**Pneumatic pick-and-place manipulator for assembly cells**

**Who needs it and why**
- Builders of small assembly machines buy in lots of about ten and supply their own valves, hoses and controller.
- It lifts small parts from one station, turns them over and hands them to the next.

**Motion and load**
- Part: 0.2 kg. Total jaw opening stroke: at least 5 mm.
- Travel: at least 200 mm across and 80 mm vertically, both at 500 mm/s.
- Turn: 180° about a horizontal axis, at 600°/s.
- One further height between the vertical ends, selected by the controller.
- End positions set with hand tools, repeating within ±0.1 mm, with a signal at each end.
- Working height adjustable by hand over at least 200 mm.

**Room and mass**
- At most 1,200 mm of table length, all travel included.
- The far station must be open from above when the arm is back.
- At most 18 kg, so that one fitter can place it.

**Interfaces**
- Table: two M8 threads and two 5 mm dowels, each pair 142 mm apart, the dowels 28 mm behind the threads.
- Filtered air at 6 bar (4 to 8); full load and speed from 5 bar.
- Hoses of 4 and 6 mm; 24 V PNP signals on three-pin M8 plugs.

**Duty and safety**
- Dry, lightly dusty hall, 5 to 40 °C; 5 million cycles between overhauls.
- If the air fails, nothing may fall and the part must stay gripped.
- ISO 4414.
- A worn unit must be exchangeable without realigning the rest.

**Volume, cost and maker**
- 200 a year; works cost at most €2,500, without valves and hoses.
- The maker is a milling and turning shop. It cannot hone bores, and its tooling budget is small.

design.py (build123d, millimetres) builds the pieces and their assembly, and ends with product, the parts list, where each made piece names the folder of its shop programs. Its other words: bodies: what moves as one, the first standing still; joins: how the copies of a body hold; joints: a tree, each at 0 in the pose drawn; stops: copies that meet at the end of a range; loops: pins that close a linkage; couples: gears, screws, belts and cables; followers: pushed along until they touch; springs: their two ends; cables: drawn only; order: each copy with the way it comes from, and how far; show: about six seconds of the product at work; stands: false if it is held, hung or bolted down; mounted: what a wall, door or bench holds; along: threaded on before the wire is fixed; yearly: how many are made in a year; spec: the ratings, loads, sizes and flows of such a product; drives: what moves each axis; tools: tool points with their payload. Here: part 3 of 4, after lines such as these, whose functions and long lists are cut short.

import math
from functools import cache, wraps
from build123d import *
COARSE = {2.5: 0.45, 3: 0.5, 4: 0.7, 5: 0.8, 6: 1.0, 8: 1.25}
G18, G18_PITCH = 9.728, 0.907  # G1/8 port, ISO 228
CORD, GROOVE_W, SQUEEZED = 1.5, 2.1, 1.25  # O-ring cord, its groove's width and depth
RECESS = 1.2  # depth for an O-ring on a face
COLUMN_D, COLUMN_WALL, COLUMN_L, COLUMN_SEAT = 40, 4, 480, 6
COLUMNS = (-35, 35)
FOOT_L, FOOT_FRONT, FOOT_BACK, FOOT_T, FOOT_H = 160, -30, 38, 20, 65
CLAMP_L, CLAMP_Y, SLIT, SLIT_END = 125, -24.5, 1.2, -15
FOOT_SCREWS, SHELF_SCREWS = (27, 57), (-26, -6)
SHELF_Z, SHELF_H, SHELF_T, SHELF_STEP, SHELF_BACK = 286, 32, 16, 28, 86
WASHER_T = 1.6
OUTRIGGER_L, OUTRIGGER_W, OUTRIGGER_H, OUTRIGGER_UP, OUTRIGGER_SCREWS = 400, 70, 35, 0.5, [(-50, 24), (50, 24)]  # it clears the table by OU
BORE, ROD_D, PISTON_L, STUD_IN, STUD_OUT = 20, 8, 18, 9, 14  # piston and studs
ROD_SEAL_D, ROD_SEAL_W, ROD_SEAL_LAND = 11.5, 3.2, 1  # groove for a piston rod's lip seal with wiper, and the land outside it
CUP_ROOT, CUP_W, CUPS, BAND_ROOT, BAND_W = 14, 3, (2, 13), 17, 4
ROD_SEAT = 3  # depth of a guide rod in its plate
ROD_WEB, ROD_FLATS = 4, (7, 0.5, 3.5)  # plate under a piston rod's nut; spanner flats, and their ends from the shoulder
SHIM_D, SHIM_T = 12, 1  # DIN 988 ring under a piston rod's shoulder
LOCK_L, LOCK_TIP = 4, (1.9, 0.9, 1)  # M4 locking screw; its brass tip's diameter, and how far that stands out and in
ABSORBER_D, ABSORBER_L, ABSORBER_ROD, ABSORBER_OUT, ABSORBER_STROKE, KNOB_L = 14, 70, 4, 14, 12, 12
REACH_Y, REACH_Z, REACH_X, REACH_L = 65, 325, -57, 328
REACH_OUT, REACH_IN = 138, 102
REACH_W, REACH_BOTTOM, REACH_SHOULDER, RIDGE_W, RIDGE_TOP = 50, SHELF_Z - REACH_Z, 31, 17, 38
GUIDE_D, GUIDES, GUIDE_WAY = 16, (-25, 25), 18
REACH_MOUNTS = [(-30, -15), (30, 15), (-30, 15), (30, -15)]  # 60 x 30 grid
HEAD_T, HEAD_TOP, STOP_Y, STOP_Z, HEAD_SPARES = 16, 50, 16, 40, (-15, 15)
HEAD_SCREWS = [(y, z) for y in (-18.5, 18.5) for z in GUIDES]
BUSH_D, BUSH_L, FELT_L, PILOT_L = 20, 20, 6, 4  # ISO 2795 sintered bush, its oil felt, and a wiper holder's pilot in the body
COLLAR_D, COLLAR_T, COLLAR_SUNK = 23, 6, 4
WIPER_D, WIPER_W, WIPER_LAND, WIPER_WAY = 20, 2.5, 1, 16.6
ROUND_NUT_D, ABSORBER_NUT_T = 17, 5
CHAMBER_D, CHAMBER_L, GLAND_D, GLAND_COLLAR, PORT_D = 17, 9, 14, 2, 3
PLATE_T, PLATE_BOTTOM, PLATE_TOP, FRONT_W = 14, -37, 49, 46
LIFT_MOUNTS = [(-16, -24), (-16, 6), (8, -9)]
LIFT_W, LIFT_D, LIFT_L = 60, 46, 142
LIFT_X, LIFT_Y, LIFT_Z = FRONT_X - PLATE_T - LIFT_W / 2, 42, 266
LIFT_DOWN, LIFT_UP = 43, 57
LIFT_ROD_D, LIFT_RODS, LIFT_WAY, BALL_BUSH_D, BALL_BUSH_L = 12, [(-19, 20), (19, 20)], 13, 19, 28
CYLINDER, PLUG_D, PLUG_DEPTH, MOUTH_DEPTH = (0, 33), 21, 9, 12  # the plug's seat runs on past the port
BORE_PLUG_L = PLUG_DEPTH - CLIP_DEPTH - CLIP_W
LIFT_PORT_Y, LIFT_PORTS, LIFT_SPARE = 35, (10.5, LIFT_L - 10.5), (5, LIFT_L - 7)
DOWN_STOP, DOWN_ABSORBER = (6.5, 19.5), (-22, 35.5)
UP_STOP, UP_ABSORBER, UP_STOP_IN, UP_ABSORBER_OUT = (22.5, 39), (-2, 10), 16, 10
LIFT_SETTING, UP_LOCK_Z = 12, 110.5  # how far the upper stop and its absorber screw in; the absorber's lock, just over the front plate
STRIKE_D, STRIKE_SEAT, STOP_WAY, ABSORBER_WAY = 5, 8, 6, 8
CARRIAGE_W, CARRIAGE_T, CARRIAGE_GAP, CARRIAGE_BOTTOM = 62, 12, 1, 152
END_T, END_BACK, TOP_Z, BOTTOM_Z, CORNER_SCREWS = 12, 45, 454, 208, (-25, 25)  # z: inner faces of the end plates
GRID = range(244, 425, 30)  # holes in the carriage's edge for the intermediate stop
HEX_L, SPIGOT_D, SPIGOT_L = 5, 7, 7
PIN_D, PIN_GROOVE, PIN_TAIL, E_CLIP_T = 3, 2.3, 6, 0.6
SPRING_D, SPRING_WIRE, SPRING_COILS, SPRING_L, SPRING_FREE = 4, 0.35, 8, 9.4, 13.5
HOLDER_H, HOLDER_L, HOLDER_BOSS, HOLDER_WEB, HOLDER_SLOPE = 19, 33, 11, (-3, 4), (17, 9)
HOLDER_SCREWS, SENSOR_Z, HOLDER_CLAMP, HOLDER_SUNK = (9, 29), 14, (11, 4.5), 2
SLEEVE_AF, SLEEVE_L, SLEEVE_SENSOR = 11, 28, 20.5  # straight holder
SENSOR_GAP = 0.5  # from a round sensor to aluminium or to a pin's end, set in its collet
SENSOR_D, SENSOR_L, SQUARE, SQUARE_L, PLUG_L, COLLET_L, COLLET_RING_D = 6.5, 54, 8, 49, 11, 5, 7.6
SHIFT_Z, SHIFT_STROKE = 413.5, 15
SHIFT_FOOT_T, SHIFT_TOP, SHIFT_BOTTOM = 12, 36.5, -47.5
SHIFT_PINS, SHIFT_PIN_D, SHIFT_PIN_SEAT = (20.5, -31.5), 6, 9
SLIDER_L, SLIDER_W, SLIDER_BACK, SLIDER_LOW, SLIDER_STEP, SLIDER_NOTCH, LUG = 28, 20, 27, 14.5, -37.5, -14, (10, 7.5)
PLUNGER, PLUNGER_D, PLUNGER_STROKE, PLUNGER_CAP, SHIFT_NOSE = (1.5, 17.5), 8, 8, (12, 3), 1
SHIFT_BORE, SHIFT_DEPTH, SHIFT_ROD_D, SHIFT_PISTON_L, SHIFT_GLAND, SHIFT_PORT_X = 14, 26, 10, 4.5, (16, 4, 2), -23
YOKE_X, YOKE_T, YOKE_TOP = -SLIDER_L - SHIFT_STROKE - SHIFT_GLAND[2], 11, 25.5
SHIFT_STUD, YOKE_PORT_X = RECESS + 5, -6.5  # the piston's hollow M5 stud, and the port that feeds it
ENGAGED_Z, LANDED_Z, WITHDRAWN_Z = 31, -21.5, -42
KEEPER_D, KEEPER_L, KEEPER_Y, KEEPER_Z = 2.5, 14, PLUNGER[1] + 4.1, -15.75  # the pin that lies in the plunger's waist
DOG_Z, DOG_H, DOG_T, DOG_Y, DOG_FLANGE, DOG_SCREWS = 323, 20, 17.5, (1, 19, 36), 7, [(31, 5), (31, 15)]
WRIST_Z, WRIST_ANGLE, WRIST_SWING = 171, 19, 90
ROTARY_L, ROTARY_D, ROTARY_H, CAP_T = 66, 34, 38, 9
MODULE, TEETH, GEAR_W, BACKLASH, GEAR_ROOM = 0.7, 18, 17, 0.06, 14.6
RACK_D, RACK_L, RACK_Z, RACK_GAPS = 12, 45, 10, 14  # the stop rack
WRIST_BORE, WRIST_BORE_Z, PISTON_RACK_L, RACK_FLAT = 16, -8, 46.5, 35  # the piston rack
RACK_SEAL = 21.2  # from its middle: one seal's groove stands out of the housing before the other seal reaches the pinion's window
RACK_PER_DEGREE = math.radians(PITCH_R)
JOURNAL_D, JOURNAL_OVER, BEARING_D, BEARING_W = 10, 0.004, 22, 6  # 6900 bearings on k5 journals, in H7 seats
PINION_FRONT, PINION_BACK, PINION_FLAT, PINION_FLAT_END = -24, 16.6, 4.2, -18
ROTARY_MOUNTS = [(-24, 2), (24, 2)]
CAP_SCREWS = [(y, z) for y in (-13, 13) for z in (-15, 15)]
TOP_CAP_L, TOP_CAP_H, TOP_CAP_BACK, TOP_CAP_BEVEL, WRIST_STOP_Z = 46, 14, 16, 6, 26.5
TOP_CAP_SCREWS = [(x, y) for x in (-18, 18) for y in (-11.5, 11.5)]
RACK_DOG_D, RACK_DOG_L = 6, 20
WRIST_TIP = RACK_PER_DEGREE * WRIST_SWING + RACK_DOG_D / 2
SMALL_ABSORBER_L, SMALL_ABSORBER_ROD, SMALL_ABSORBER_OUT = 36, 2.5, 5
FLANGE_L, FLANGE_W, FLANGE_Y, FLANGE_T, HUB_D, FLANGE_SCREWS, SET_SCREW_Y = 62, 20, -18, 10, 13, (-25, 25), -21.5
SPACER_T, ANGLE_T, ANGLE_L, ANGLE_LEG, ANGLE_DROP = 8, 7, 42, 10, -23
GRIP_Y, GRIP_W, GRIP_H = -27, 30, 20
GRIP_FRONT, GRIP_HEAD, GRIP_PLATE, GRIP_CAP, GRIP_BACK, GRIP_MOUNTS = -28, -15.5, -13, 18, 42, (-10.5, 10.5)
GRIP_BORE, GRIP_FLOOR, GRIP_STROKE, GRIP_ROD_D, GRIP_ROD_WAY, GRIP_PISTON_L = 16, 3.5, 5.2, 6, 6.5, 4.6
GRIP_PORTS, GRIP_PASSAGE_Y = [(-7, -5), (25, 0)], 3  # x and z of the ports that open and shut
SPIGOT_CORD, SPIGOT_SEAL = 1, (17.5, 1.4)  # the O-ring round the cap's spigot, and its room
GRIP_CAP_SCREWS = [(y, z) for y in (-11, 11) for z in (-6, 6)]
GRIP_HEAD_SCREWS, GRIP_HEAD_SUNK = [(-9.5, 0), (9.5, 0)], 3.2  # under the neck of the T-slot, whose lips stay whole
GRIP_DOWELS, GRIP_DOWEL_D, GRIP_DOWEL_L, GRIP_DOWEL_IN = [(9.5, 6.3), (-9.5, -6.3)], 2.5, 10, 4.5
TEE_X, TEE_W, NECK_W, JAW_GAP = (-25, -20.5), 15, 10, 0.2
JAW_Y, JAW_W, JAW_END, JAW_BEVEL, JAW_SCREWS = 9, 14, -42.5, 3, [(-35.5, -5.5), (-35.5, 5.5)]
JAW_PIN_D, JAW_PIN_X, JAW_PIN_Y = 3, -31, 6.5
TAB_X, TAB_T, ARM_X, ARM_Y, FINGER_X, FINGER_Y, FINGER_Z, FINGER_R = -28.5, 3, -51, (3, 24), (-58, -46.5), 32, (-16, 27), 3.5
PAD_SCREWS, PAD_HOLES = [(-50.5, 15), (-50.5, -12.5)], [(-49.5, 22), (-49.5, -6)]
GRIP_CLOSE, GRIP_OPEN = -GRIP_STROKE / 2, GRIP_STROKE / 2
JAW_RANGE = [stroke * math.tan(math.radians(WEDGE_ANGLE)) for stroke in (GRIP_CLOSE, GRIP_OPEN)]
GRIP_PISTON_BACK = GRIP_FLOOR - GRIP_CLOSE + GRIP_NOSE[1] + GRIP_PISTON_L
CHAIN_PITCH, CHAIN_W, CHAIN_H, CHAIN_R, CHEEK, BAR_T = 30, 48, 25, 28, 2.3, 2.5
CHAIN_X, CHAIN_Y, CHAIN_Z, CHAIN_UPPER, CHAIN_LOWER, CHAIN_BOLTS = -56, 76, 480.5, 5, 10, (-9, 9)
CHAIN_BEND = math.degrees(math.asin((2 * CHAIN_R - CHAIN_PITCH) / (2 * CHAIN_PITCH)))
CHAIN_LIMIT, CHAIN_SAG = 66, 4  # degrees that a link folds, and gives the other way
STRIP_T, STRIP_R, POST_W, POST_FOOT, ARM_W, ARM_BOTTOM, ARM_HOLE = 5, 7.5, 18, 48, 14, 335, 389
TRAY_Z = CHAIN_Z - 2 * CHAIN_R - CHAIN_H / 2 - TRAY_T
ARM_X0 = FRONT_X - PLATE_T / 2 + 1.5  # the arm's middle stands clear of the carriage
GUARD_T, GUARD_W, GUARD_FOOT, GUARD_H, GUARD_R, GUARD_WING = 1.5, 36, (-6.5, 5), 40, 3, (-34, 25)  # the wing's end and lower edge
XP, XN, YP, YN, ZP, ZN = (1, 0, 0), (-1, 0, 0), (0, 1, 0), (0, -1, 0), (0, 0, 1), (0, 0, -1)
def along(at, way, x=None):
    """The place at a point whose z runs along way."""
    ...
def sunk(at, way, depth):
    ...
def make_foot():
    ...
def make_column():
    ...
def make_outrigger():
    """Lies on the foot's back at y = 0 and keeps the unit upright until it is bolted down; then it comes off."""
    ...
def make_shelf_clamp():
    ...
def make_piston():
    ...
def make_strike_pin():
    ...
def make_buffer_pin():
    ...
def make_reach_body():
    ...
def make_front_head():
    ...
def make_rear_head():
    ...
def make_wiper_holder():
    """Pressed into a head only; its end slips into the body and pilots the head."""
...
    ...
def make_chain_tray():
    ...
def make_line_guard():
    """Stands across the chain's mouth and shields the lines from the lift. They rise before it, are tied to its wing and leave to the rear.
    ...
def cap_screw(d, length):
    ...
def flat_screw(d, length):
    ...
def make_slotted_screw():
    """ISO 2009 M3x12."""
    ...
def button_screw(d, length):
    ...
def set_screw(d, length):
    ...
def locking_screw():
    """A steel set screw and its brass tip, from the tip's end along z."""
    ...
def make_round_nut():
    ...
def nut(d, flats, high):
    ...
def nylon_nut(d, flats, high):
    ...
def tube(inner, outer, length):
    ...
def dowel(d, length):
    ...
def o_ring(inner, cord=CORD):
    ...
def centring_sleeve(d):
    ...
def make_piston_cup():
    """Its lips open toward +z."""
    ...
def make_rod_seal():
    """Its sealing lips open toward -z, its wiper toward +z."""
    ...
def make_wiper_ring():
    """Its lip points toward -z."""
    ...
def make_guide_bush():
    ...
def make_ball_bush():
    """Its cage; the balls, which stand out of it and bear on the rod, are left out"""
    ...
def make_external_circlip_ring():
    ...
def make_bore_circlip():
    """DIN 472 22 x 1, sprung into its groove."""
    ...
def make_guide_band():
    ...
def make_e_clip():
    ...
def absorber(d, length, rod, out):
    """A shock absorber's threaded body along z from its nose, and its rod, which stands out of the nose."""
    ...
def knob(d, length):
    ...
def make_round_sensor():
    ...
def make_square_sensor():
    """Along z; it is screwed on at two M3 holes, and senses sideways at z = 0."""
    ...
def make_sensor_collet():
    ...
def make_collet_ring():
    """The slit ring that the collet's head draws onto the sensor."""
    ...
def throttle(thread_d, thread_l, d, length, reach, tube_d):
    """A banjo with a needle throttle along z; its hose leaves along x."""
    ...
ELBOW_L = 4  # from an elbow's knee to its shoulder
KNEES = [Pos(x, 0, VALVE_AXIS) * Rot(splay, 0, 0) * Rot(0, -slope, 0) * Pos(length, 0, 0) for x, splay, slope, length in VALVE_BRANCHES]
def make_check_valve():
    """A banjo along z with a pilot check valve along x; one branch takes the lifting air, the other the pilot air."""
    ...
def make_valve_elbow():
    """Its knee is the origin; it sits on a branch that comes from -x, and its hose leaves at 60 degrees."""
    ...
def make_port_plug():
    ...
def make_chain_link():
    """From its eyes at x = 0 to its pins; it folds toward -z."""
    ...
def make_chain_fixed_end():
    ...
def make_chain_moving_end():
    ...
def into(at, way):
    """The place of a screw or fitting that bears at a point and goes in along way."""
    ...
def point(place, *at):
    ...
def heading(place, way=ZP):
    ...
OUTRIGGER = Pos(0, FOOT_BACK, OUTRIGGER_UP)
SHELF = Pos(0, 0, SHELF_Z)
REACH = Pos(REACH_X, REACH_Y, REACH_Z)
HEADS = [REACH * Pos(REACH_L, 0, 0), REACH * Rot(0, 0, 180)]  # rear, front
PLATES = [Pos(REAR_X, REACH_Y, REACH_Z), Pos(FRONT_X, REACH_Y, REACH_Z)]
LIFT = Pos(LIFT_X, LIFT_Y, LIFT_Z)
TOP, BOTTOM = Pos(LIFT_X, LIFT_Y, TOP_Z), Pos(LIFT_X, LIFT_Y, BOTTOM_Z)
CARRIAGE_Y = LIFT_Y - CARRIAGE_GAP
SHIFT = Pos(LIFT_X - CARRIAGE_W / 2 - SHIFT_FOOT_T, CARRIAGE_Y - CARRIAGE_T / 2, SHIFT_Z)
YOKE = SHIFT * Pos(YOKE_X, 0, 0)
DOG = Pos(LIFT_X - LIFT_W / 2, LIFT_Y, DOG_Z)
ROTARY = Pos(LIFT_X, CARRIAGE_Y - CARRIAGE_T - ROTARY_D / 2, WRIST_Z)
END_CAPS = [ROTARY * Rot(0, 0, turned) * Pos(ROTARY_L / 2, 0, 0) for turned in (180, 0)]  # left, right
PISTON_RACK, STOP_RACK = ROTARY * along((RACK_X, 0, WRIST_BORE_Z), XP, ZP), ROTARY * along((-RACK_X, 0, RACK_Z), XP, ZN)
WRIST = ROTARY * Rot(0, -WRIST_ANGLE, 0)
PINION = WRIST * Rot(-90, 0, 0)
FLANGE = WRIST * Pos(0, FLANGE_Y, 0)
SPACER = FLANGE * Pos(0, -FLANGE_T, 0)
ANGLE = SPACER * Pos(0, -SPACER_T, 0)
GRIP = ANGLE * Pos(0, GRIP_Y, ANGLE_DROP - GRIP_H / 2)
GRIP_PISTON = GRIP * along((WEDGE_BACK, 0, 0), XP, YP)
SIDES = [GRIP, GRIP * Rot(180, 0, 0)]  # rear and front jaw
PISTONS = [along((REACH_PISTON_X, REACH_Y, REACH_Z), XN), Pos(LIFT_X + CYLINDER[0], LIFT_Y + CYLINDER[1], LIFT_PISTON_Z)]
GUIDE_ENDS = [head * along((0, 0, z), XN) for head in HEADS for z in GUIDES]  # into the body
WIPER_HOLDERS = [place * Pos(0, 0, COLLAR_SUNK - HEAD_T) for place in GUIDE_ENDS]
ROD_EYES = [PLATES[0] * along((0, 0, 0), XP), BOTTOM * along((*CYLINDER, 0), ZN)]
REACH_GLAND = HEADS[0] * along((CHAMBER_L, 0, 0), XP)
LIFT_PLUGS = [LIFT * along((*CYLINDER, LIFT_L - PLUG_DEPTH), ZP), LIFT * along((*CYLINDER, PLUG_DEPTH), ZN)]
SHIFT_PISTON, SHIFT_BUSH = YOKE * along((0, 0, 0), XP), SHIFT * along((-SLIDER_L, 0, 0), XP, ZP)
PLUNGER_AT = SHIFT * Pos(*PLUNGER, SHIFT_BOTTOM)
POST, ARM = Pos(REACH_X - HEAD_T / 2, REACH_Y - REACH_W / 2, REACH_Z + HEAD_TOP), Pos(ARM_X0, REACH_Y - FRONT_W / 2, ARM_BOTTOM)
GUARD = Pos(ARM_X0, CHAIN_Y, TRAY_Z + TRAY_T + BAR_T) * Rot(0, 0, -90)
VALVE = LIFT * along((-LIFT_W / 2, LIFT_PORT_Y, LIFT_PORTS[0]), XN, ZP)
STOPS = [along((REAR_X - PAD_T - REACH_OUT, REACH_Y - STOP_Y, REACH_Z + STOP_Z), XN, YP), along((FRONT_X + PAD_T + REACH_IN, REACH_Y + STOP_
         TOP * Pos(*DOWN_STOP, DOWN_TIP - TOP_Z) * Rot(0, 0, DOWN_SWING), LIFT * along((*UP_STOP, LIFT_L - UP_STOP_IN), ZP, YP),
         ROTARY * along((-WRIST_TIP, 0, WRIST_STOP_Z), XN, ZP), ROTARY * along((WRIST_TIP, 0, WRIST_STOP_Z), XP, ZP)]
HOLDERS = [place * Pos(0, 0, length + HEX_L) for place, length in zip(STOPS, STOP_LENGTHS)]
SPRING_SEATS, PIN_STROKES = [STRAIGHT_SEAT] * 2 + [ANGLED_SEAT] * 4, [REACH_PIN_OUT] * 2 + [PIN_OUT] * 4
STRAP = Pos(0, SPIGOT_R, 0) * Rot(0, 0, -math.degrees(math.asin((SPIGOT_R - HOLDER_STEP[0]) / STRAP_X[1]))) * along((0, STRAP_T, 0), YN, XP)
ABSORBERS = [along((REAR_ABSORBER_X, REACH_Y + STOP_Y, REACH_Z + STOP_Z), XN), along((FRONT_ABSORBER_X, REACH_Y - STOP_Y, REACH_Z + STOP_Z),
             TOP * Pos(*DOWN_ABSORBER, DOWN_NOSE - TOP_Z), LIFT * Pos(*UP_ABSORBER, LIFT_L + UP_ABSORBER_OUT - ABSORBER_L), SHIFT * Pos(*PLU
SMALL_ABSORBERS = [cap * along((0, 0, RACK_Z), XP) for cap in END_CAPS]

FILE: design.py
# Round sensors, each from its face, and how far behind it the collet bears: reach out and in; engaged, landed, withdrawn
SENSORS = [*[(holder * Pos(0, 0, SLEEVE_SENSOR), SLEEVE_L - SLEEVE_SENSOR) for holder in HOLDERS[:2]],
           *[(SHIFT * along((x, y, z), XN, YP), x - face) for x, y, z, face in ((-SENSOR_GAP, 0, ENGAGED_Z, -SLIDER_L), (PLUNGER[0] - PLUNGER_D / 2 - 1, PLUNGER[1], LANDED_Z, -SLIDER_L),
                                                                               (SLIDER_NOTCH - SHIFT_STROKE - SENSOR_GAP, 0, WITHDRAWN_Z, YOKE_X - YOKE_T))]]
REACH_THROTTLES = [head * along((HEAD_T / 2, side * REACH_W / 2, 0), (0, side, 0), hose) for head, side, hose in zip(HEADS, (-1, 1), (XN, ZN))]
# M5 throttles: lift down, stop out and in, wrist left and right, gripper open and shut
THROTTLES = [LIFT * along((-LIFT_W / 2, LIFT_PORT_Y, LIFT_PORTS[1]), XN, YP), SHIFT * along((SHIFT_PORT_X, SLIDER_BACK, 0), YP, ZP),
             YOKE * along((YOKE_PORT_X, SLIDER_W / 2, 0), YP, ZP) * Rot(0, 0, -25),
             *[ROTARY * along((side * (ROTARY_L / 2 + CAP_T), 0, -RACK_Z), (side, 0, 0), YP) for side in (-1, 1)],
             *[GRIP * along((x, GRIP_W / 2, z), YP, ZN) for x, z in GRIP_PORTS]]
LOCK_NUTS = [STOPS[3] * Pos(0, 0, UP_STOP_IN), *[stop * Pos(0, 0, TOP_CAP_L / 2 - WRIST_TIP) for stop in STOPS[4:]],
             *[place * Pos(0, 0, CAP_T) for place in SMALL_ABSORBERS], DOG * along((*DOG_AXIS, 0), ZN)]
ABSORBER_NUTS = [TOP * Pos(*DOWN_ABSORBER, END_T), HEADS[1] * along((HEAD_T, STOP_Y, STOP_Z), XP, YP), SHIFT * Pos(*PLUNGER, SLIDER_LOW)]
LOCKING_SCREWS = [*[head * Pos(HEAD_T / 2, -STOP_Y, HEAD_TOP - LOCK_L) for head in HEADS], LIFT * into((UP_ABSORBER[0] + ABSORBER_D / 2, UP_ABSORBER[1], UP_LOCK_Z), XN)]
PLUGGED = [head * along((HEAD_T / 2, side * REACH_W / 2, 0), (0, side, 0)) for head, side in zip(HEADS, (1, -1))]
CLAMP_SCREWS = [into((side * CLAMP_L / 2, CLAMP_Y, z), (-side, 0, 0)) for heights in (FOOT_SCREWS, [SHELF_Z + z for z in SHELF_SCREWS]) for side in (-1, 1) for z in heights]
CORNERS = [(LIFT_X + x, CARRIAGE_Y, z) for z in (TOP_Z + END_T / 2, BOTTOM_Z - END_T / 2) for x in CORNER_SCREWS]

CHAIN = [Pos(CHAIN_X, CHAIN_Y, CHAIN_Z)]  # each link from its eyes, and last the moving end
for fold in [0] * (CHAIN_UPPER - 1) + [CHAIN_BEND, 90 - CHAIN_BEND, 90 - CHAIN_BEND, CHAIN_BEND] + [0] * CHAIN_LOWER:
    CHAIN.append(CHAIN[-1] * Pos(CHAIN_PITCH, 0, 0) * Rot(0, fold, 0))


if __name__ == "__main__":
    absorber_body, absorber_rod = absorber(ABSORBER_D, ABSORBER_L, ABSORBER_ROD, ABSORBER_OUT)
    small_body, small_rod = absorber(8, SMALL_ABSORBER_L - 3, SMALL_ABSORBER_ROD, SMALL_ABSORBER_OUT)
    cup, ball_bush, e_clip, link, elbow = make_piston_cup(), make_ball_bush(), make_e_clip(), make_chain_link(), make_valve_elbow()
    round_sensor, square_sensor, collet, port_plug = make_round_sensor(), make_square_sensor(), make_sensor_collet(), make_port_plug()
    big_knob, small_knob, bore_clip, band = knob(ABSORBER_D, KNOB_L), knob(7.6, 4.5), make_bore_circlip(), make_guide_band()
    collet_ring, big_throttle, small_throttle = make_collet_ring(), throttle(G18, 7, 14, 27, 27, 6), throttle(5, 4, 8.5, 19, 22, 4)
    (lock_screw, lock_tip), guide_bush, wiper, rod_seal, slotted_screw = locking_screw(), make_guide_bush(), make_wiper_ring(), make_rod_seal(), make_slotted_screw()

    bearing_z = (-GEAR_W / 2 - BEARING_W, GEAR_W / 2)
    assembly = Compound(children=[
        Pos() * make_foot(),  # Foot-1
        *[Pos(x, 0, COLUMN_SEAT) * make_column() for x in COLUMNS],  # Column
        OUTRIGGER * make_outrigger(),  # Outrigger-1
        *[OUTRIGGER * into((x, STRIP_T, z), YN) * cap_screw(6, 16) for x, z in OUTRIGGER_SCREWS],  # Outrigger screw
        SHELF * make_shelf_clamp(),  # Shelf clamp-1
        *[place * tube(6.4, 12, WASHER_T) for place in CLAMP_SCREWS],  # Clamp washer
        *[place * Pos(0, 0, WASHER_T) * cap_screw(6, 40) for place in CLAMP_SCREWS],  # Clamp screw
        *[SHELF * into((x, REACH_Y + y, -SHELF_T), ZP) * cap_screw(6, 25) for x, y in REACH_MOUNTS],  # Shelf screw
        *[SHELF * Pos(x, REACH_Y + y, 0) * centring_sleeve(9) for x, y in REACH_MOUNTS[:2]],  # Large sleeve
        REACH * make_reach_body(),  # Reach body-1
        HEADS[0] * make_rear_head(),  # Rear head-1
        HEADS[1] * make_front_head(),  # Front head-1
        *[head * Pos(RECESS / 2, 0, 0) * Rot(0, 90, 0) * o_ring(22) for head in HEADS],  # Head seal
        *[head * into((HEAD_T - 5.5, y, z), XN) * cap_screw(5, 20) for head in HEADS for y, z in HEAD_SCREWS],  # Head screw
        *[place * Pos(0, 0, PILOT_L + FELT_L) * guide_bush for place in GUIDE_ENDS],  # Guide bush
        *[place * Pos(0, 0, PILOT_L) * tube(GUIDE_D - 0.2, BUSH_D, FELT_L) for place in GUIDE_ENDS],  # Oil felt
        *[place * make_wiper_holder() for place in WIPER_HOLDERS],  # Wiper holder
        *[place * Pos(0, 0, WIPER_LAND - COLLAR_T) * wiper for place in WIPER_HOLDERS],  # Wiper ring
        REACH_GLAND * make_reach_gland(),  # Reach gland-1
        REACH_GLAND * Pos(0, 0, HEAD_T - CHAMBER_L - ROD_SEAL_LAND - ROD_SEAL_W) * rod_seal,  # Rod seal-1
        *[place * tube(10.2, 13.5, 1) for place in PLUGGED],  # Port ring
        *[place * Pos(0, 0, 1) * port_plug for place in PLUGGED],  # Port plug
        *[place * big_throttle for place in REACH_THROTTLES],  # Reach throttle
        *[place * make_piston() for place in PISTONS],  # Piston
        *[place * seat_at * cup for place in PISTONS for seat_at in (along((0, 0, CUPS[0] + CUP_W), ZN), Pos(0, 0, CUPS[1]))],  # Piston cup
        *[place * Pos(0, 0, (PISTON_L - BAND_W) / 2) * band for place in PISTONS],  # Guide band
        PISTONS[0] * Rot(180, 0, 0) * make_reach_piston_rod(),  # Reach piston rod-1
        *[PLATES[1] * along((-ROD_SEAT, 0, z), XP) * make_reach_guide_rod() for z in GUIDES],  # Reach guide rod
        PLATES[0] * make_rear_plate(),  # Rear plate-1
        PLATES[1] * make_front_plate(),  # Front plate-1
        *[plate * into((side * (PLATE_T - 6.2), 0, z), (-side, 0, 0)) * cap_screw(6, 16) for plate, side in zip(PLATES, (1, -1)) for z in GUIDES],  # Rod screw
        *[place * tube(6, SHIM_D, SHIM_T) for place in ROD_EYES],  # Rod shim
        *[place * Pos(0, 0, ROD_WEB) * tube(6.4, 12, WASHER_T) for place in ROD_EYES],  # Rod washer
        *[place * Pos(0, 0, ROD_WEB + WASHER_T) * nylon_nut(6, 10, 5.2) for place in ROD_EYES],  # Rod nut
        *[PLATES[0] * along((0, y, STOP_Z), XN) * make_strike_pin() for y in (-STOP_Y, STOP_Y)],  # Strike pin
        PLATES[1] * along((0, STOP_Y, STOP_Z), XP) * make_strike_pin(),  # Strike pin-3
        PLATES[1] * along((0, -STOP_Y, STOP_Z), XP) * make_buffer_pin(),  # Buffer pin-1
        LIFT * make_lift_body(),  # Lift body-1
        *[PLATES[1] * into((-6, y, z), XN) * cap_screw(5, 16) for y, z in LIFT_MOUNTS],  # Module screw
        *[PLATES[1] * along((-PLATE_T, y, z), XP) * centring_sleeve(7) for y, z in LIFT_MOUNTS[:2]],  # Sleeve
        *[LIFT * Pos(*at, z) * ball_bush for z in (0, LIFT_L - BALL_BUSH_L) for at in LIFT_RODS],  # Ball bush
        LIFT_PLUGS[0] * make_lift_plug(),  # Lift plug-1
        LIFT_PLUGS[1] * make_lift_gland(),  # Lift gland-1
        *[place * Pos(0, 0, 1.2 + GROOVE_W / 2) * o_ring(PLUG_D - 2 * SQUEEZED) for place in LIFT_PLUGS],  # Plug seal
        LIFT_PLUGS[1] * Pos(0, 0, BORE_PLUG_L - ROD_SEAL_LAND - ROD_SEAL_W) * rod_seal,  # Rod seal-2
        *[place * Pos(0, 0, BORE_PLUG_L) * bore_clip for place in LIFT_PLUGS],  # Bore circlip
        *[LIFT * Pos(*at, LIFT_L) * make_strike_pin() for at in (DOWN_STOP, DOWN_ABSORBER)],  # Strike pin
        VALVE * make_check_valve(),  # Check valve-1
        *[VALVE * knee * elbow for knee in KNEES],  # Valve elbow
        PISTONS[1] * Rot(180, 0, 0) * make_lift_piston_rod(),  # Lift piston rod-1
        *[BOTTOM * Pos(*at, -ROD_SEAT) * make_lift_guide_rod() for at in LIFT_RODS],  # Lift guide rod
        TOP * make_top_plate(),  # Top plate-1
        BOTTOM * make_bottom_plate(),  # Bottom plate-1
        *[plate * into((*at, side * (END_T - 6.2)), (0, 0, -side)) * cap_screw(6, 12) for plate, side in ((TOP, 1), (BOTTOM, -1)) for at in LIFT_RODS],  # Lift rod screw
        BOTTOM * Pos(*UP_STOP, -STRIKE_SEAT) * make_stop_strike_rod(),  # Stop strike rod-1
        BOTTOM * Pos(*UP_ABSORBER, -STRIKE_SEAT) * make_absorber_strike_rod(),  # Absorber strike rod-1
        Pos(LIFT_X, CARRIAGE_Y, CARRIAGE_BOTTOM) * make_carriage_plate(),  # Carriage plate-1
        *[into(sunk(at, YN, CARRIAGE_T - 6), YP) * cap_screw(6, 16) for at in CORNERS],  # Carriage screw
        *[along(at, YP) * centring_sleeve(9) for at in CORNERS],  # Large sleeve
        *[place * make_reach_stop_screw() for place in STOPS[:2]],  # Reach stop screw
        *[place * make_lift_stop_screw() for place in STOPS[2:4]],  # Lift stop screw
        *[place * make_wrist_stop_screw() for place in STOPS[4:]],  # Wrist stop screw
        *[place * make_reach_sensing_pin() for place in STOPS[:2]],  # Reach sensing pin
        *[place * make_lift_sensing_pin() for place in STOPS[2:4]],  # Lift sensing pin
        *[place * make_wrist_sensing_pin() for place in STOPS[4:]],  # Wrist sensing pin
        *[place * Pos(0, 0, SPIGOT_L) * e_clip for place in HOLDERS],  # Pin clip
        *[place * Pos(0, 0, SPIGOT_L + E_CLIP_T) * make_pin_cap() for place in HOLDERS[2:]],  # Pin cap
        *[place * Pos(0, 0, z - SPRING_L) * make_pin_spring() for place, z in zip(HOLDERS, SPRING_SEATS)],  # Pin spring
        *[place * make_straight_holder() for place in HOLDERS[:2]],  # Straight holder
        *[place * make_angled_holder() for place in HOLDERS[2:]],  # Angled holder
        *[place * along((0, HOLDER_WEB[1] + SQUARE / 2, SENSOR_Z), XP, ZN) * square_sensor for place in HOLDERS[2:]],  # Square sensor
        *[place * into((x, HOLDER_WEB[0], SENSOR_Z), YP) * slotted_screw for place in HOLDERS[2:] for x in HOLDER_SCREWS],  # Sensor screw
        *[place * STRAP * make_holder_strap() for place in HOLDERS[2:]],  # Holder strap
        *[place * into((HOLDER_CLAMP[0], HOLDER_WEB[0] + HOLDER_SUNK, HOLDER_CLAMP[1]), YP) * cap_screw(2.5, 12) for place in HOLDERS[2:]],  # Holder screw
        *[place * along((HOLDER_CLAMP[0], point(STRAP, *HOLDER_CLAMP, 0)[1], HOLDER_CLAMP[1]), YP, XP) * nut(2.5, 5, 2) for place in HOLDERS[2:]],  # Holder nut
        *[place * round_sensor for place, _ in SENSORS],  # Round sensor
        *[place * Pos(0, 0, back) * collet for place, back in SENSORS],  # Sensor collet
        *[place * Pos(0, 0, back) * collet_ring for place, back in SENSORS],  # Collet ring
        *[place * nut(8, 10, 4) for place in LOCK_NUTS],  # Lock nut
        TOP * Pos(*DOWN_STOP, END_T) * nut(8, 13, 6.8),  # Stop nut-1
        *[place * nut(ABSORBER_D, 17, ABSORBER_NUT_T) for place in ABSORBER_NUTS],  # Absorber nut
        HEADS[0] * along((0, STOP_Y, STOP_Z), XN, YP) * make_round_nut(),  # Round nut-1
        *[place * lock_screw for place in LOCKING_SCREWS],  # Locking screw
        *[place * lock_tip for place in LOCKING_SCREWS],  # Locking tip
        *[place * absorber_body for place in ABSORBERS],  # Absorber
        *[place * Pos(0, 0, pressed) * absorber_rod for place, pressed in zip(ABSORBERS, (0, 0, 0, 0, PLUNGER_STROKE))],  # Absorber rod
        *[place * Pos(0, 0, ABSORBER_L) * big_knob for place in ABSORBERS[:2]],  # Absorber knob
        *[place * small_body for place in SMALL_ABSORBERS],  # Small absorber
        *[place * small_rod for place in SMALL_ABSORBERS],  # Small absorber rod
        *[place * Pos(0, 0, SMALL_ABSORBER_L - 3) * small_knob for place in SMALL_ABSORBERS],  # Small absorber cap
        *[place * small_throttle for place in THROTTLES],  # Throttle
        SHIFT * make_stop_foot(),  # Stop foot-1
        *[SHIFT * into((5.5, 0, z - SHIFT_Z), XP) * cap_screw(5, 16) for z in GRID[-2:]],  # Module screw
        *[SHIFT * along((SHIFT_FOOT_T, 0, z - SHIFT_Z), XP) * centring_sleeve(7) for z in GRID[-2:]],  # Sleeve
        *[SHIFT * along((SHIFT_PIN_SEAT, 0, z), XN) * make_stop_pin() for z in SHIFT_PINS],  # Stop pin
        SHIFT * make_stop_slider(),  # Stop slider-1
        *[SHIFT * along((x, 0, z), XP) * tube(SHIFT_PIN_D, SHIFT_PIN_D + 2, 10) for x in (-SLIDER_L, -10) for z in SHIFT_PINS],  # Slider bush
        YOKE * make_stop_yoke(),  # Stop yoke-1
        *[YOKE * into((-YOKE_T, 0, z), XP) * flat_screw(3, 12) for z in SHIFT_PINS],  # Yoke screw
        SHIFT_PISTON * make_stop_piston(),  # Stop piston-1
        SHIFT * along((SHIFT_DEPTH - SLIDER_L - SHIFT_STROKE - 0.5 - SHIFT_PISTON_L / 2, 0, 0), XP) * o_ring(SHIFT_BORE - 2 * SQUEEZED),  # Stop piston seal-1
        SHIFT_PISTON * Pos(0, 0, -RECESS / 2) * o_ring(5),  # Stud seal-1
        SHIFT_BUSH * make_stop_gland(),  # Stop gland-1
        SHIFT_BUSH * Pos(0, 0, GROOVE_W / 2 - 0.8) * o_ring(SHIFT_ROD_D),  # Stop rod seal-1
        PLUNGER_AT * make_stop_plunger(),  # Stop plunger-1
        SHIFT * along((LUG[0], KEEPER_Y, KEEPER_Z), XN) * dowel(KEEPER_D, KEEPER_L),  # Keeper pin-1
        DOG * make_stop_dog(),  # Stop dog-1
        *[DOG * into((-DOG_FLANGE, y, z), XP) * cap_screw(4, 16) for y, z in DOG_SCREWS],  # Dog fixing screw
        *[DOG * along((0, y, z), XP) * centring_sleeve(7) for y, z in DOG_SCREWS],  # Sleeve
        PLUNGER_AT * along((0, 0, -PLUNGER_CAP[1]), ZN) * make_dog_screw(),  # Dog screw-1
        ROTARY * make_rotary_housing(),  # Rotary housing-1
        *[ROTARY * into((x, ROTARY_D / 2 + CARRIAGE_T - 5.2, z), YN) * cap_screw(5, 16) for x, z in ROTARY_MOUNTS],  # Module screw
        *[ROTARY * along((x, ROTARY_D / 2, z), YP) * centring_sleeve(7) for x, z in ROTARY_MOUNTS],  # Sleeve
        *[place * make_rotary_end_cap() for place in END_CAPS],  # Rotary end cap
        *[place * into((CAP_T - 3.2, y, z), XN) * cap_screw(3, 12) for place in END_CAPS for y, z in CAP_SCREWS],  # End cap screw
        *[place * along((RECESS / 2, 0, WRIST_BORE_Z), XP) * o_ring(WRIST_BORE) for place in END_CAPS],  # Cap seal
        ROTARY * Pos(0, 0, ROTARY_H / 2) * make_rotary_top_cap(),  # Rotary top cap-1
        *[ROTARY * into((x, y, 3.5 - ROTARY_H / 2), ZP) * cap_screw(3, 40) for x, y in TOP_CAP_SCREWS],  # Top cap screw
        PISTON_RACK * make_piston_rack(),  # Piston rack-1
        *[PISTON_RACK * Pos(0, 0, z) * o_ring(WRIST_BORE - 2 * SQUEEZED) for z in (-RACK_SEAL, RACK_SEAL)],  # Small piston seal
        STOP_RACK * make_stop_rack(),  # Stop rack-1
        STOP_RACK * along((0, 0, 0), XN) * dowel(RACK_DOG_D, RACK_DOG_L),  # Rack dog-1
        PINION * make_pinion(),  # Pinion-1
        *[PINION * Pos(0, 0, z) * tube(14.4, BEARING_D, BEARING_W) for z in bearing_z],  # Bearing outer ring
        *[PINION * Pos(0, 0, z) * tube(JOURNAL_D, 13.8, BEARING_W) for z in bearing_z],  # Bearing inner ring
        PINION * Pos(0, 0, GEAR_W / 2 + BEARING_W) * make_external_circlip_ring(),  # Shaft circlip-1
        FLANGE * make_wrist_flange(),  # Wrist flange-1
        FLANGE * into((0, -FLANGE_T, 0), YP) * flat_screw(4, 12),  # Flange end screw-1
        WRIST * Pos(0, SET_SCREW_Y, PINION_FLAT + 5) * set_screw(5, 5),  # Flange set screw-1
        SPACER * make_wrist_spacer(),  # Wrist spacer-1
        ANGLE * make_gripper_angle(),  # Gripper angle-1
        *[place * along((x, 0, 0), YP) * centring_sleeve(7) for place in (SPACER, ANGLE) for x in FLANGE_SCREWS],  # Sleeve
        *[ANGLE * into((x, 4 - ANGLE_T, 0), YP) * cap_screw(5, 20) for x in FLANGE_SCREWS],  # Angle screw
        GRIP * make_gripper_housing(),  # Gripper housing-1
        *[GRIP * Pos(0, y, GRIP_H / 2) * centring_sleeve(7) for y in GRIP_MOUNTS],  # Sleeve
        *[GRIP * into((0, y, -GRIP_H / 2), ZP) * cap_screw(4, 35) for y in GRIP_MOUNTS],  # Gripper screw
        GRIP * make_gripper_cap(),  # Gripper cap-1
        GRIP * along((GRIP_CAP - SPIGOT_SEAL[1] / 2, 0, 0), XP) * o_ring(GRIP_BORE - 0.5, SPIGOT_CORD),  # Spigot seal-1
        GRIP * along((GRIP_PISTON_BACK, 0, 0), XP) * make_grip_spring(),  # Grip spring-1
        *[GRIP * into((GRIP_BACK - 5, y, z), XN) * cap_screw(3, 25) for y, z in GRIP_CAP_SCREWS],  # Gripper cap screw
        GRIP * make_gripper_plate(),  # Gripper plate-1
        GRIP * make_gripper_head(),  # Gripper head-1
        *[GRIP * into((TEE_X[1] + GRIP_HEAD_SUNK, y, z), XP) * cap_screw(3, 10) for y, z in GRIP_HEAD_SCREWS],  # Gripper head screw
        *[GRIP * along((GRIP_PLATE + GRIP_DOWEL_IN, y, z), XN) * dowel(GRIP_DOWEL_D, GRIP_DOWEL_L) for y, z in GRIP_DOWELS],  # Short dowel
        GRIP_PISTON * make_gripper_piston(),  # Gripper piston-1
        GRIP * along((GRIP_PLATE + GROOVE_W / 2, 0, 0), XP) * o_ring(GRIP_ROD_D),  # Gripper rod seal-1
        GRIP * along((GRIP_PISTON_BACK - GRIP_PISTON_L / 2, 0, 0), XP) * o_ring(GRIP_BORE - 2 * SQUEEZED),  # Small piston seal-3
        GRIP * make_gripper_wedge(),  # Gripper wedge-1
        *[side * Pos(0, JAW_Y, 0) * make_gripper_jaw() for side in SIDES],  # Gripper jaw
        *[side * Pos(JAW_PIN_X, JAW_PIN_Y, -GRIP_H / 2) * dowel(JAW_PIN_D, GRIP_H) for side in SIDES],  # Jaw pin
        GRIP * make_rear_finger(),  # Rear finger-1
        GRIP * make_front_finger(),  # Front finger-1
        *[side * into((x, JAW_Y + JAW_W / 2 + TAB_T, z), YN) * button_screw(3, 10) for side in SIDES for x, z in JAW_SCREWS],  # Finger screw
        *[GRIP * into((x, side * FINGER_Y, z), (0, -side, 0)) * button_screw(4, 8) for side in (1, -1) for x, z in PAD_SCREWS],  # Pad screw
        POST * make_chain_post(),  # Chain post-1
        *[POST * Pos(0, y, z) * cap_screw(4, 10) for y, z in POST_HOLES[:2]],  # Post screw
        *[POST * into((0, y, POST_H - BAR_T), ZP) * flat_screw(4, 16) for y, _ in POST_HOLES[2:]],  # Fixed end screw
        *[POST * Pos(0, y, z) * nylon_nut(4, 7, 3.2) for y, z in POST_HOLES[2:]],  # Chain nut
        ARM * make_chain_arm(),  # Chain arm-1
        *[ARM * into((x, -STRIP_T, z), YP) * cap_screw(5, 12) for x, z in ARM_SCREWS],  # Arm screw
        Pos(ARM_X0, CHAIN_Y, TRAY_Z) * make_chain_tray(),  # Chain tray-1
        GUARD * make_line_guard(),  # Line guard-1
        *[GUARD * Pos(x, 0, GUARD_T) * button_screw(4, 16) for x in CHAIN_BOLTS],  # Chain screw
        CHAIN[0] * make_chain_fixed_end(),  # Chain fixed end-1
        *[place * link for place in CHAIN[:-1]],  # Chain link
        CHAIN[-1] * make_chain_moving_end(),  # Chain moving end-1
    ])


# ---------------------------------------------------------------- product

def c(name, *numbers):
    """Copies of a piece by their numbers; a range stands for several."""
    return [f"{name}-{n}" for number in numbers or (1,) for n in (number if isinstance(number, range) else (number,))]


def upto(last, first=1):
    return range(first, last + 1)


def one(*names):
    return [f"{name}-1" for name in names]


def made(name, material, finish, **more):
    folder = name.lower().replace(" ", "_")
    fine = [h for h in getattr(globals()[f"make_{folder}"], "holes", []) if h["kind"] == "thread" or h["kind"] == "tap" and (h["pitch"] != COARSE.get(h["d"]) or name in ("Piston", "Stop yoke", "Gripper wedge"))]
    threads = [screwed(h["kind"] == "thread", h["d"], h["pitch"], h["at"], sunk(h["at"], h["way"], h["depth"])) for h in fine]
    return {name: {"folder": folder, "material": material, "finish": finish, **({"threads": threads} if threads else {}), **more}}


def screwed(male, d, pitch, start, end):
    return {"male": male, "d": d, "pitch": pitch, "from": start, "to": end}


def unit(bought, material, finish, grams, *threads, **more):
    return {"bought": bought, "material": material, "finish": finish, "grams": grams, **({"threads": list(threads)} if threads else {}), **more}


def hard_dowel(d, length):
    return unit(f"hardened dowel pin {d} m6 x {length}, steel, ISO 8734", "hardened steel, 60 HRC", "ground steel", round(7.85e-3 * math.pi * d**2 / 4 * length, 2))

def outside(d, pitch, z0, z1):
    return screwed(True, d, pitch, (0, 0, z0), (0, 0, z1))


def inside(d, pitch, z0, z1):
    return screwed(False, d, pitch, (0, 0, z0), (0, 0, z1))


def put(names, way=None, travel=20, **more):
    return {"put": names, **({"from": list(way), "travel": travel} if way else {}), **more}


def group(name, steps, way, travel):
    return [{"group": name, "steps": steps}, put([f"@{name}"], way, travel)]


def slide(name, on, place, way, low, high, **more):
    return {"name": name, "type": "slide", "on": on, "moves": name, "at": point(place, 0, 0, 0), "axis": heading(place, way), "range": [low, high], **more}


def back(way):
    return [-w for w in way]


ALU, EXTRUDED, SHAFT, ALLOY, BRONZE = "aluminium 6061-T6", "aluminium 6063-T6", "hardened shaft steel", "alloy steel 42CrMo4", "phosphor bronze"
BRASS, STAINLESS, TUBE, FREE_CUTTING = "brass C360", "stainless steel 303", "steel C45", "free-cutting steel 11SMnPb30"
BLACK, RED, DULL = "#17181c anodised", "#9c2028 anodised", "#77726a steel"
BIG_ABSORBER = "hydraulic shock absorber M14x1, stroke 12 mm, 20 J"
SMALL_ABSORBER = "hydraulic shock absorber M8x1, stroke 5 mm, 1 J, low-speed type, from 0.05 m/s"
ENERGY_CHAIN, COLLET = "energy chain 38 x 19 inside, pitch 30, radius 28", "clamping collet M8x0.5 with slit ring, for 6.5 mm sensors"
LOCKING_SCREW = "set screw with brass tip M4 x 4, socket 2"

PIECES = {
    **{k: v for name in ("Foot", "Shelf clamp", "Rear head", "Front head", "Rear plate", "Front plate", "Top plate", "Bottom plate", "Carriage plate", "Stop foot", "Stop yoke",
                         "Rotary end cap", "Rotary top cap", "Wrist flange", "Wrist spacer", "Gripper angle", "Gripper cap", "Gripper head") for k, v in made(name, ALU, BLACK).items()},
    **{k: v for name in ("Stop slider", "Rotary housing", "Gripper housing") for k, v in made(name, ALU, RED).items()},
    **{k: v for name in ("Reach body", "Lift body") for k, v in made(name, EXTRUDED, RED).items()},
    **{k: v for name in ("Piston", "Lift plug") for k, v in made(name, ALU, "aluminium").items()},
    **{k: v for name in ("Angled holder", "Straight holder") for k, v in made(name, BRASS, "nickel").items()},
    **{k: v for name in ("Reach gland", "Lift gland", "Stop gland") for k, v in made(name, BRONZE, "#8c7d62 bronze").items()},
    **{k: v for name in ("Reach guide rod", "Lift guide rod", "Stop strike rod", "Absorber strike rod", "Stop pin", "Reach sensing pin", "Lift sensing pin", "Wrist sensing pin")
       for k, v in made(name, SHAFT, "polished steel").items()},
    **{k: v for name in ("Reach piston rod", "Lift piston rod", "Stop piston") for k, v in made(name, STAINLESS, "stainless steel").items()},
    **{k: v for name in ("Strike pin", "Buffer pin", "Stop plunger", "Pinion", "Piston rack", "Stop rack", "Gripper piston", "Gripper wedge", "Holder strap") for k, v in made(name, ALLOY, "steel").items()},
    **{k: v for name in ("Reach stop screw", "Lift stop screw", "Wrist stop screw", "Dog screw", "Gripper jaw", "Rear finger", "Front finger") for k, v in made(name, ALLOY, DULL).items()},
    **made("Stop dog", ALLOY, "blackened steel"), **made("Pin cap", FREE_CUTTING, "steel"),
    **{k: v for name in ("Chain post", "Chain arm") for k, v in made(name, "structural steel S355", "blackened steel").items()},
    **made("Column", TUBE, "chrome"), **made("Chain tray", "aluminium 5052-H32", "aluminium"), **made("Pin spring", "stainless steel 304", "stainless steel"),
    **made("Wiper holder", BRASS, "#8c7d62 brass"), **made("Gripper plate", "aluminium 5052-H32", "aluminium"), **made("Grip spring", "spring steel", "steel"),
    **made("Line guard", "stainless steel 304", "stainless steel"), **made("Outrigger", "aluminium 5052-H32", "aluminium"),
    **{name: {"bought": size, "finish": "zinc steel"} for size, names in {
        "ISO4762 M6x40": ["Clamp screw"], "ISO7089 M6": ["Clamp washer", "Rod washer"], "ISO4762 M6x25": ["Shelf screw"], "ISO4762 M6x16": ["Rod screw", "Carriage screw", "Outrigger screw"], "ISO4762 M6x12": ["Lift rod screw"],
        "ISO4762 M5x20": ["Head screw", "Angle screw"], "ISO4762 M5x16": ["Module screw"], "ISO4762 M5x12": ["Arm screw"], "ISO4762 M4x35": ["Gripper screw"], "ISO4762 M4x16": ["Dog fixing screw"],
        "ISO4762 M4x10": ["Post screw"], "ISO4762 M3x40": ["Top cap screw"], "ISO4762 M3x25": ["Gripper cap screw"], "ISO4762 M3x12": ["End cap screw"], "ISO4762 M2.5x12": ["Holder screw"],
        "ISO4762 M3x10": ["Gripper head screw"], "ISO10642 M3x12": ["Yoke screw"], "ISO10642 M4x12": ["Flange end screw"], "ISO7380 M4x16": ["Chain screw"],
        "ISO10642 M4x16": ["Fixed end screw"], "ISO4026 M5x5": ["Flange set screw"], "ISO7040 M6": ["Rod nut"], "ISO10511 M4": ["Chain nut"], "ISO4032 M2.5": ["Holder nut"]}.items() for name in names},
    "Locking screw": unit(LOCKING_SCREW, "steel, 45H", "black steel", 0.18, outside(4, COARSE[4], LOCK_TIP[1], LOCK_L)),
    "Locking tip": unit(LOCKING_SCREW, "brass", "brass", 0.046),  # it beds into the thread that it bears on, and takes up its play
    "Sensor screw": unit("slotted countersunk screw ISO 2009 M3x12", "steel", "nickel", 0.65, outside(3, COARSE[3], -2, -12)),
    **{name: {"bought": size} for name, size in {
        "Head seal": "ORING 22x1.5", "Plug seal": "ORING 18.5x1.5", "Stop piston seal": "ORING 11.5x1.5", "Stop rod seal": "ORING 10x1.5", "Cap seal": "ORING 16x1.5", "Spigot seal": "ORING 15.5x1",
        "Small piston seal": "ORING 13.5x1.5", "Gripper rod seal": "ORING 6x1.5", "Stud seal": "ORING 5x1.5", "Pin clip": "DIN6799 2.3",
        "Bearing outer ring": "BEARING 6900", "Bearing inner ring": "BEARING 6900"}.items()},
    "Rack dog": hard_dowel(RACK_DOG_D, RACK_DOG_L), "Jaw pin": hard_dowel(JAW_PIN_D, GRIP_H), "Short dowel": hard_dowel(GRIP_DOWEL_D, GRIP_DOWEL_L), "Keeper pin": hard_dowel(KEEPER_D, KEEPER_L),
    "Guide bush": unit("sintered bronze bush 16 x 20 x 20, ISO 2795", "sintered bronze SINT-A50, oil-soaked", "bronze", 14.9),
    "Oil felt": unit("felt ring 16 x 20 x 6, oil-soaked", "felt", "#b9a879 felt", 0.5),
    "Wiper ring": unit("lip wiper 16 x 20 x 2.5, polyurethane", "TPU", "#2b2b28 rubber", 0.3),
    "Rod seal": unit("pneumatic rod lip seal with wiper 8 x 11.5 x 3.2, polyurethane, 10 bar", "TPU", "#2b2b28 rubber", 0.2),
    "Rod shim": unit("shim ring 6 x 12 x 1, steel, DIN 988", "steel strip, cold rolled", "steel", 0.666),
    "Finger screw": {"bought": "ISO7380 M3x10", "finish": DULL}, "Pad screw": {"bought": "ISO7380 M4x8", "finish": DULL}, "Stop nut": {"bought": "ISO4032 M8x1", "finish": "blackened steel"},
    "Lock nut": unit("lock nut M8x1, 10 across flats, 4 high", "steel", "nickel", 1.2, inside(8, 1, 0, 4)),
    "Absorber nut": unit("lock nut M14x1, 17 across flats, 5 high", "steel", "nickel", 3.8, inside(ABSORBER_D, 1, 0, ABSORBER_NUT_T)),
    "Round nut": unit("slotted round lock nut M14x1, 17 x 5", "steel", "blackened steel", 2.7, inside(ABSORBER_D, 1, 0, ABSORBER_NUT_T)),
    "Sleeve": unit("centring sleeve 7 x 5.3 x 3", "stainless steel", "stainless steel", 0.4),
    "Large sleeve": unit("centring sleeve 9 x 6.4 x 4", "stainless steel", "stainless steel", 1),
    "Piston cup": unit("pneumatic piston U-cup seal 20 x 14 x 2.6, NBR", "rubber NBR", "black rubber", 0.4),
    "Guide band": unit("slit piston guide ring 20 x 17 x 4, PTFE", "PTFE", "#c9c2ac plastic", 0.7, flexible=True),
    "Ball bush": unit("compact linear ball bush 12 x 19 x 28, two lip seals, 620 N", "bearing steel", "steel", 18),
    "Slider bush": unit("wrapped composite bush 6 x 8 x 10", "mild steel strip with sintered bronze and PTFE lining", "tin-plated steel", 1.65),
    "Bore circlip": unit("bore circlip DIN 472 22 x 1, groove 23 x 1.1", "spring steel", "blackened spring steel", 1, flexible=True),
    "Shaft circlip": unit("shaft circlip DIN 471 10 x 1, groove 9.6 x 1.1", "spring steel", "blackened spring steel", 0.427, flexible=True),
    "Port plug": unit("screw plug DIN908 G1/8, steel, hexagon socket 5", "mild steel S235", "zinc steel", 7.1, outside(G18, G18_PITCH, 0, -8)),
    "Port ring": unit("flat sealing ring DIN 7603 10 x 13.5 x 1, copper", "copper", "copper", 0.55),
    "Reach throttle": unit("exhaust throttle banjo G1/8 with captive seal, push-in 6 mm tube, 10 bar", "brass", "nickel", 32, outside(G18, G18_PITCH, 0, -7)),
    "Throttle": unit("exhaust throttle banjo M5 with captive seal, push-in 4 mm tube, 10 bar", "brass", "nickel", 11, outside(5, 0.8, 0, -4)),
    "Check valve": unit("pilot check valve M5 with throttle and captive seal, 10 bar", "brass", "nickel", 34, outside(5, 0.8, 0, -4),
                        *[screwed(False, 5, 0.8, point(knee, -ELBOW_L, 0, 0), point(knee, -ELBOW_L - 5.5, 0, 0)) for knee in KNEES]),
    "Valve elbow": unit("angled push-in fitting M5, 4 mm tube, swivelling, 10 bar", "PBT", "black plastic", 1.8, screwed(True, 5, 0.8, (-ELBOW_L, 0, 0), (-ELBOW_L - 4, 0, 0))),
    "Absorber": unit(BIG_ABSORBER, "steel", "blackened steel", 58, outside(ABSORBER_D, 1, 0, ABSORBER_L)),
    "Absorber rod": unit(BIG_ABSORBER, "steel", "chrome", 2.5),
    "Absorber knob": unit(BIG_ABSORBER, "steel", "nickel", 12),
    "Small absorber": unit(SMALL_ABSORBER, "steel", "blackened steel", 10, outside(8, 1, 0, SMALL_ABSORBER_L - 3)),
    "Small absorber rod": unit(SMALL_ABSORBER, "steel", "chrome", 0.4),
    "Small absorber cap": unit(SMALL_ABSORBER, "steel", "nickel", 1.4),
    "Round sensor": unit("inductive proximity sensor 6.5 mm round, flush, range 2 mm, PNP, 24 V 10 mA, M8 plug", "stainless steel", "stainless steel", 6),
    "Square sensor": unit("inductive proximity sensor 8 x 8 mm, sensing sideways, flush, range 2 mm, PNP, 24 V 10 mA, M8 plug", "brass", "nickel", 14,
                          *[screwed(False, 3, 0.5, (0, -SQUARE / 2, z), (0, SQUARE / 2, z)) for z in HOLDER_SCREWS]),
    "Sensor collet": unit(COLLET, "brass", "nickel", 1.9, outside(8, 0.5, 0, -COLLET_L)),
    "Collet ring": unit(COLLET, "brass", "brass", 0.4, flexible=True),
    "Chain link": unit(f"link of {ENERGY_CHAIN}", "PA6-GF30", "#222327 plastic", 11),
    "Chain fixed end": unit(f"end bracket with pins for {ENERGY_CHAIN}", "PA6-GF30", "#222327 plastic", 9),
    "Chain moving end": unit(f"end bracket with eyes for {ENERGY_CHAIN}", "PA6-GF30", "#222327 plastic", 5),
}

STOP_KINDS = [(kind, n) for kind in ("Reach", "Lift", "Wrist") for n in (1, 2)]
STOP_SCREWS, SENSING_PINS = ([f"{kind} {what}-{n}" for kind, n in STOP_KINDS] for what in ("stop screw", "sensing pin"))
STOP_HOSTS = ["shelf", "shelf", "lift", "reach", "lift", "lift"]
STOP_NAMES = ["out", "in", "down", "up", "left", "right"]
STOP_STRIKERS = ["Strike pin-1", "Strike pin-3", "Strike pin-4", "Stop strike rod-1", "Rack dog-1", "Rack dog-1"]
RAMS = [*c("Absorber rod", upto(4)), *c("Small absorber rod", 1, 2)]
RAM_STRIKERS = ["Strike pin-2", "Buffer pin-1", "Strike pin-5", "Absorber strike rod-1", "Stop rack-1", "Stop rack-1"]
CHAIN_PARTS = [*one("Chain fixed end"), *c("Chain link", upto(len(CHAIN) - 1)), *one("Chain moving end")]
FOLDING = upto(10, 3)  # the links that pass through the bend; the others are hinged too, but stay straight and count with what carries them


def collets(*numbers):
    return c("Sensor collet", *numbers) + c("Collet ring", *numbers)


def angled_stop(k):
    """The copies of stop k that don't move in it."""
    return [STOP_SCREWS[k], *c("Pin spring", k + 1), *c("Angled holder", k - 1), *c("Square sensor", k - 1), *c("Sensor screw", 2 * k - 3, 2 * k - 2),
            *c("Holder strap", k - 1), *c("Holder screw", k - 1), *c("Holder nut", k - 1)]


BODIES = {
    "stand": [*one("Foot", "Outrigger"), *c("Outrigger screw", 1, 2), *c("Column", 1, 2), *c("Clamp washer", upto(4)), *c("Clamp screw", upto(4))],
    "shelf": [*one("Shelf clamp", "Reach body", "Rear head", "Front head", "Reach gland", "Rod seal", "Round nut", "Chain post", "Chain fixed end"),
              *c("Clamp washer", upto(8, 5)), *c("Clamp screw", upto(8, 5)), *c("Shelf screw", upto(4)), *c("Head screw", upto(8)),
              *[copy for name in ("Guide bush", "Oil felt", "Wiper holder", "Wiper ring") for copy in c(name, upto(4))],
              *[copy for name in ("Large sleeve", "Head seal", "Port ring", "Port plug", "Reach throttle", "Reach stop screw", "Pin spring", "Straight holder", "Round sensor", "Locking screw", "Locking tip",
                                  "Absorber", "Absorber knob", "Post screw", "Fixed end screw", "Chain nut", "Chain link") for copy in c(name, 1, 2)], *collets(1, 2), *c("Absorber nut", 2)],
    "reach": [*one("Piston", "Guide band", "Reach piston rod", "Rear plate", "Front plate", "Rod shim", "Rod washer", "Rod nut", "Buffer pin", "Lift body", "Lift plug", "Lift gland", "Check valve", "Stop dog", "Dog screw",
                   "Throttle", "Chain arm", "Chain tray", "Chain moving end", "Line guard"),
              *c("Piston cup", 1, 2), *c("Reach guide rod", 1, 2), *c("Rod screw", upto(4)), *c("Strike pin", upto(5)), *c("Module screw", upto(3)), *c("Sleeve", 1, 2, 5, 6), *c("Ball bush", upto(4)),
              *c("Plug seal", 1, 2), *c("Rod seal", 2), *c("Bore circlip", 1, 2), *c("Valve elbow", 1, 2), *c("Dog fixing screw", 1, 2), *c("Lock nut", 1, 6), *c("Absorber", 4), *c("Locking screw", 3),
              *c("Locking tip", 3), *angled_stop(3), *c("Arm screw", 1, 2), *c("Chain screw", 1, 2), *c("Chain link", upto(len(CHAIN) - 1, FOLDING[-1] + 1))],
    "lift": [*one("Lift piston rod", "Top plate", "Bottom plate", "Stop strike rod", "Absorber strike rod", "Carriage plate", "Stop nut", "Absorber nut", "Stop foot", "Stop yoke", "Stop piston",
                  "Stop piston seal", "Stud seal", "Rotary housing", "Rotary top cap"),
             *c("Piston", 2), *c("Piston cup", 3, 4), *c("Guide band", 2), *c("Lift guide rod", 1, 2), *c("Lift rod screw", upto(4)), *c("Rod shim", 2), *c("Rod washer", 2), *c("Rod nut", 2), *c("Carriage screw", upto(4)),
             *c("Large sleeve", upto(6, 3)), *angled_stop(2), *angled_stop(4), *angled_stop(5), *c("Absorber", 3), *c("Lock nut", upto(5, 2)), *c("Module screw", upto(7, 4)), *c("Sleeve", 3, 4, 7, 8),
             *c("Stop pin", 1, 2), *c("Yoke screw", 1, 2), *c("Round sensor", 5), *collets(5), *c("Throttle", 3, 4, 5), *c("Rotary end cap", 1, 2), *c("End cap screw", upto(8)),
             *c("Cap seal", 1, 2), *c("Top cap screw", upto(4)), *c("Bearing outer ring", 1, 2), *c("Small absorber", 1, 2), *c("Small absorber cap", 1, 2)],
    "intermediate stop": [*one("Stop slider", "Stop gland", "Stop rod seal", "Keeper pin"), *c("Slider bush", upto(4)), *c("Absorber", 5), *c("Absorber nut", 3), *c("Round sensor", 3, 4), *collets(3, 4), *c("Throttle", 2)],
    "plunger": one("Stop plunger"),
    "plunger absorber": c("Absorber rod", 5),
    "wrist": [*one("Pinion", "Shaft circlip", "Wrist flange", "Flange end screw", "Flange set screw", "Wrist spacer", "Gripper angle", "Gripper housing", "Gripper cap", "Gripper head",
                   "Gripper plate", "Gripper rod seal", "Spigot seal", "Grip spring"),
              *c("Bearing inner ring", 1, 2), *c("Sleeve", upto(14, 9)), *c("Angle screw", 1, 2), *c("Gripper screw", 1, 2), *c("Gripper cap screw", upto(4)),
              *c("Gripper head screw", 1, 2), *c("Short dowel", 1, 2), *c("Throttle", 6, 7)],
    "piston rack": [*one("Piston rack"), *c("Small piston seal", 1, 2)],
    "stop rack": one("Stop rack", "Rack dog"),
    "grip": [*one("Gripper piston", "Gripper wedge"), *c("Small piston seal", 3)],
    **{f"{side} jaw": [*c("Gripper jaw", n), *c("Jaw pin", n), *one(f"{side.title()} finger"), *c("Finger screw", 2 * n - 1, 2 * n), *c("Pad screw", 2 * n - 1, 2 * n)] for n, side in ((1, "rear"), (2, "front"))},
    **{f"{name} pin": [SENSING_PINS[k], *c("Pin clip", k + 1), *(c("Pin cap", k - 1) if k > 1 else [])] for k, name in enumerate(STOP_NAMES)},
    **{f"{name} absorber": [RAMS[k]] for k, name in enumerate(STOP_NAMES)},
    **{f"chain {n}": c("Chain link", n) for n in FOLDING},
}

SHELF_LOW = FOOT_H + SHELF_H - SHELF_Z
WRIST_RANGE = [-WRIST_SWING - WRIST_ANGLE, WRIST_SWING - WRIST_ANGLE]
FOLDS = {CHAIN_UPPER + 1: CHAIN_BEND, CHAIN_UPPER + 2: 90 - CHAIN_BEND, CHAIN_UPPER + 3: 90 - CHAIN_BEND, CHAIN_UPPER + 4: CHAIN_BEND}
JOINTS = [  # reach, lift and wrist run between stop screws, and their ranges are as those are set
    {**slide("height", "stand", SHELF, ZP, SHELF_LOW, COLUMN_SEAT + COLUMN_L - SHELF_Z), "moves": "shelf", "holds_by": one("Shelf clamp", "Column"), "comes_out": True},
    slide("reach", "shelf", REACH, XN, -REACH_IN, REACH_OUT),
    slide("lift", "reach", LIFT * Pos(*CYLINDER, 0), ZP, -LIFT_DOWN, LIFT_UP, after={"intermediate stop": SHIFT_STROKE}),
    slide("intermediate stop", "lift", SHIFT, XN, 0, SHIFT_STROKE, after={"lift": LIFT_UP}),
    slide("plunger", "intermediate stop", PLUNGER_AT, ZP, -PLUNGER_STROKE, 0),
    slide("plunger absorber", "intermediate stop", ABSORBERS[4], ZP, -PLUNGER_STROKE, 0),
    {"name": "wrist", "type": "hinge", "on": "lift", "moves": "wrist", "at": point(ROTARY, 0, 0, 0), "axis": YN, "range": WRIST_RANGE},
    slide("piston rack", "lift", PISTON_RACK, ZP, *[RACK_PER_DEGREE * a for a in WRIST_RANGE]),
    slide("stop rack", "lift", STOP_RACK, ZN, *[RACK_PER_DEGREE * a for a in WRIST_RANGE]),
    slide("grip", "wrist", GRIP_PISTON, ZP, GRIP_CLOSE, GRIP_OPEN),
    *[slide(f"{side} jaw", "wrist", place * Pos(sum(TEE_X) / 2, JAW_Y, 0), YP, *JAW_RANGE) for side, place in zip(("rear", "front"), SIDES)],
    *[slide(f"{name} pin", host, place, ZP, 0, stroke) for name, host, place, stroke in zip(STOP_NAMES, STOP_HOSTS, STOPS, PIN_STROKES)],
    *[slide(f"{name} absorber", host, place, ZP, 0, stroke) for name, host, place, stroke in zip(STOP_NAMES, STOP_HOSTS, ABSORBERS[:4] + SMALL_ABSORBERS, [ABSORBER_STROKE] * 4 + [SMALL_ABSORBER_OUT] * 2)],
    *[{"name": f"chain {n}", "type": "hinge", "on": f"chain {n - 1}" if n > FOLDING[0] else "shelf", "moves": f"chain {n}", "at": point(CHAIN[n - 1], 0, 0, 0), "axis": YP,
       "range": [-CHAIN_SAG - FOLDS.get(n, 0), CHAIN_LIMIT - FOLDS.get(n, 0)], "limp": True} for n in FOLDING],
]
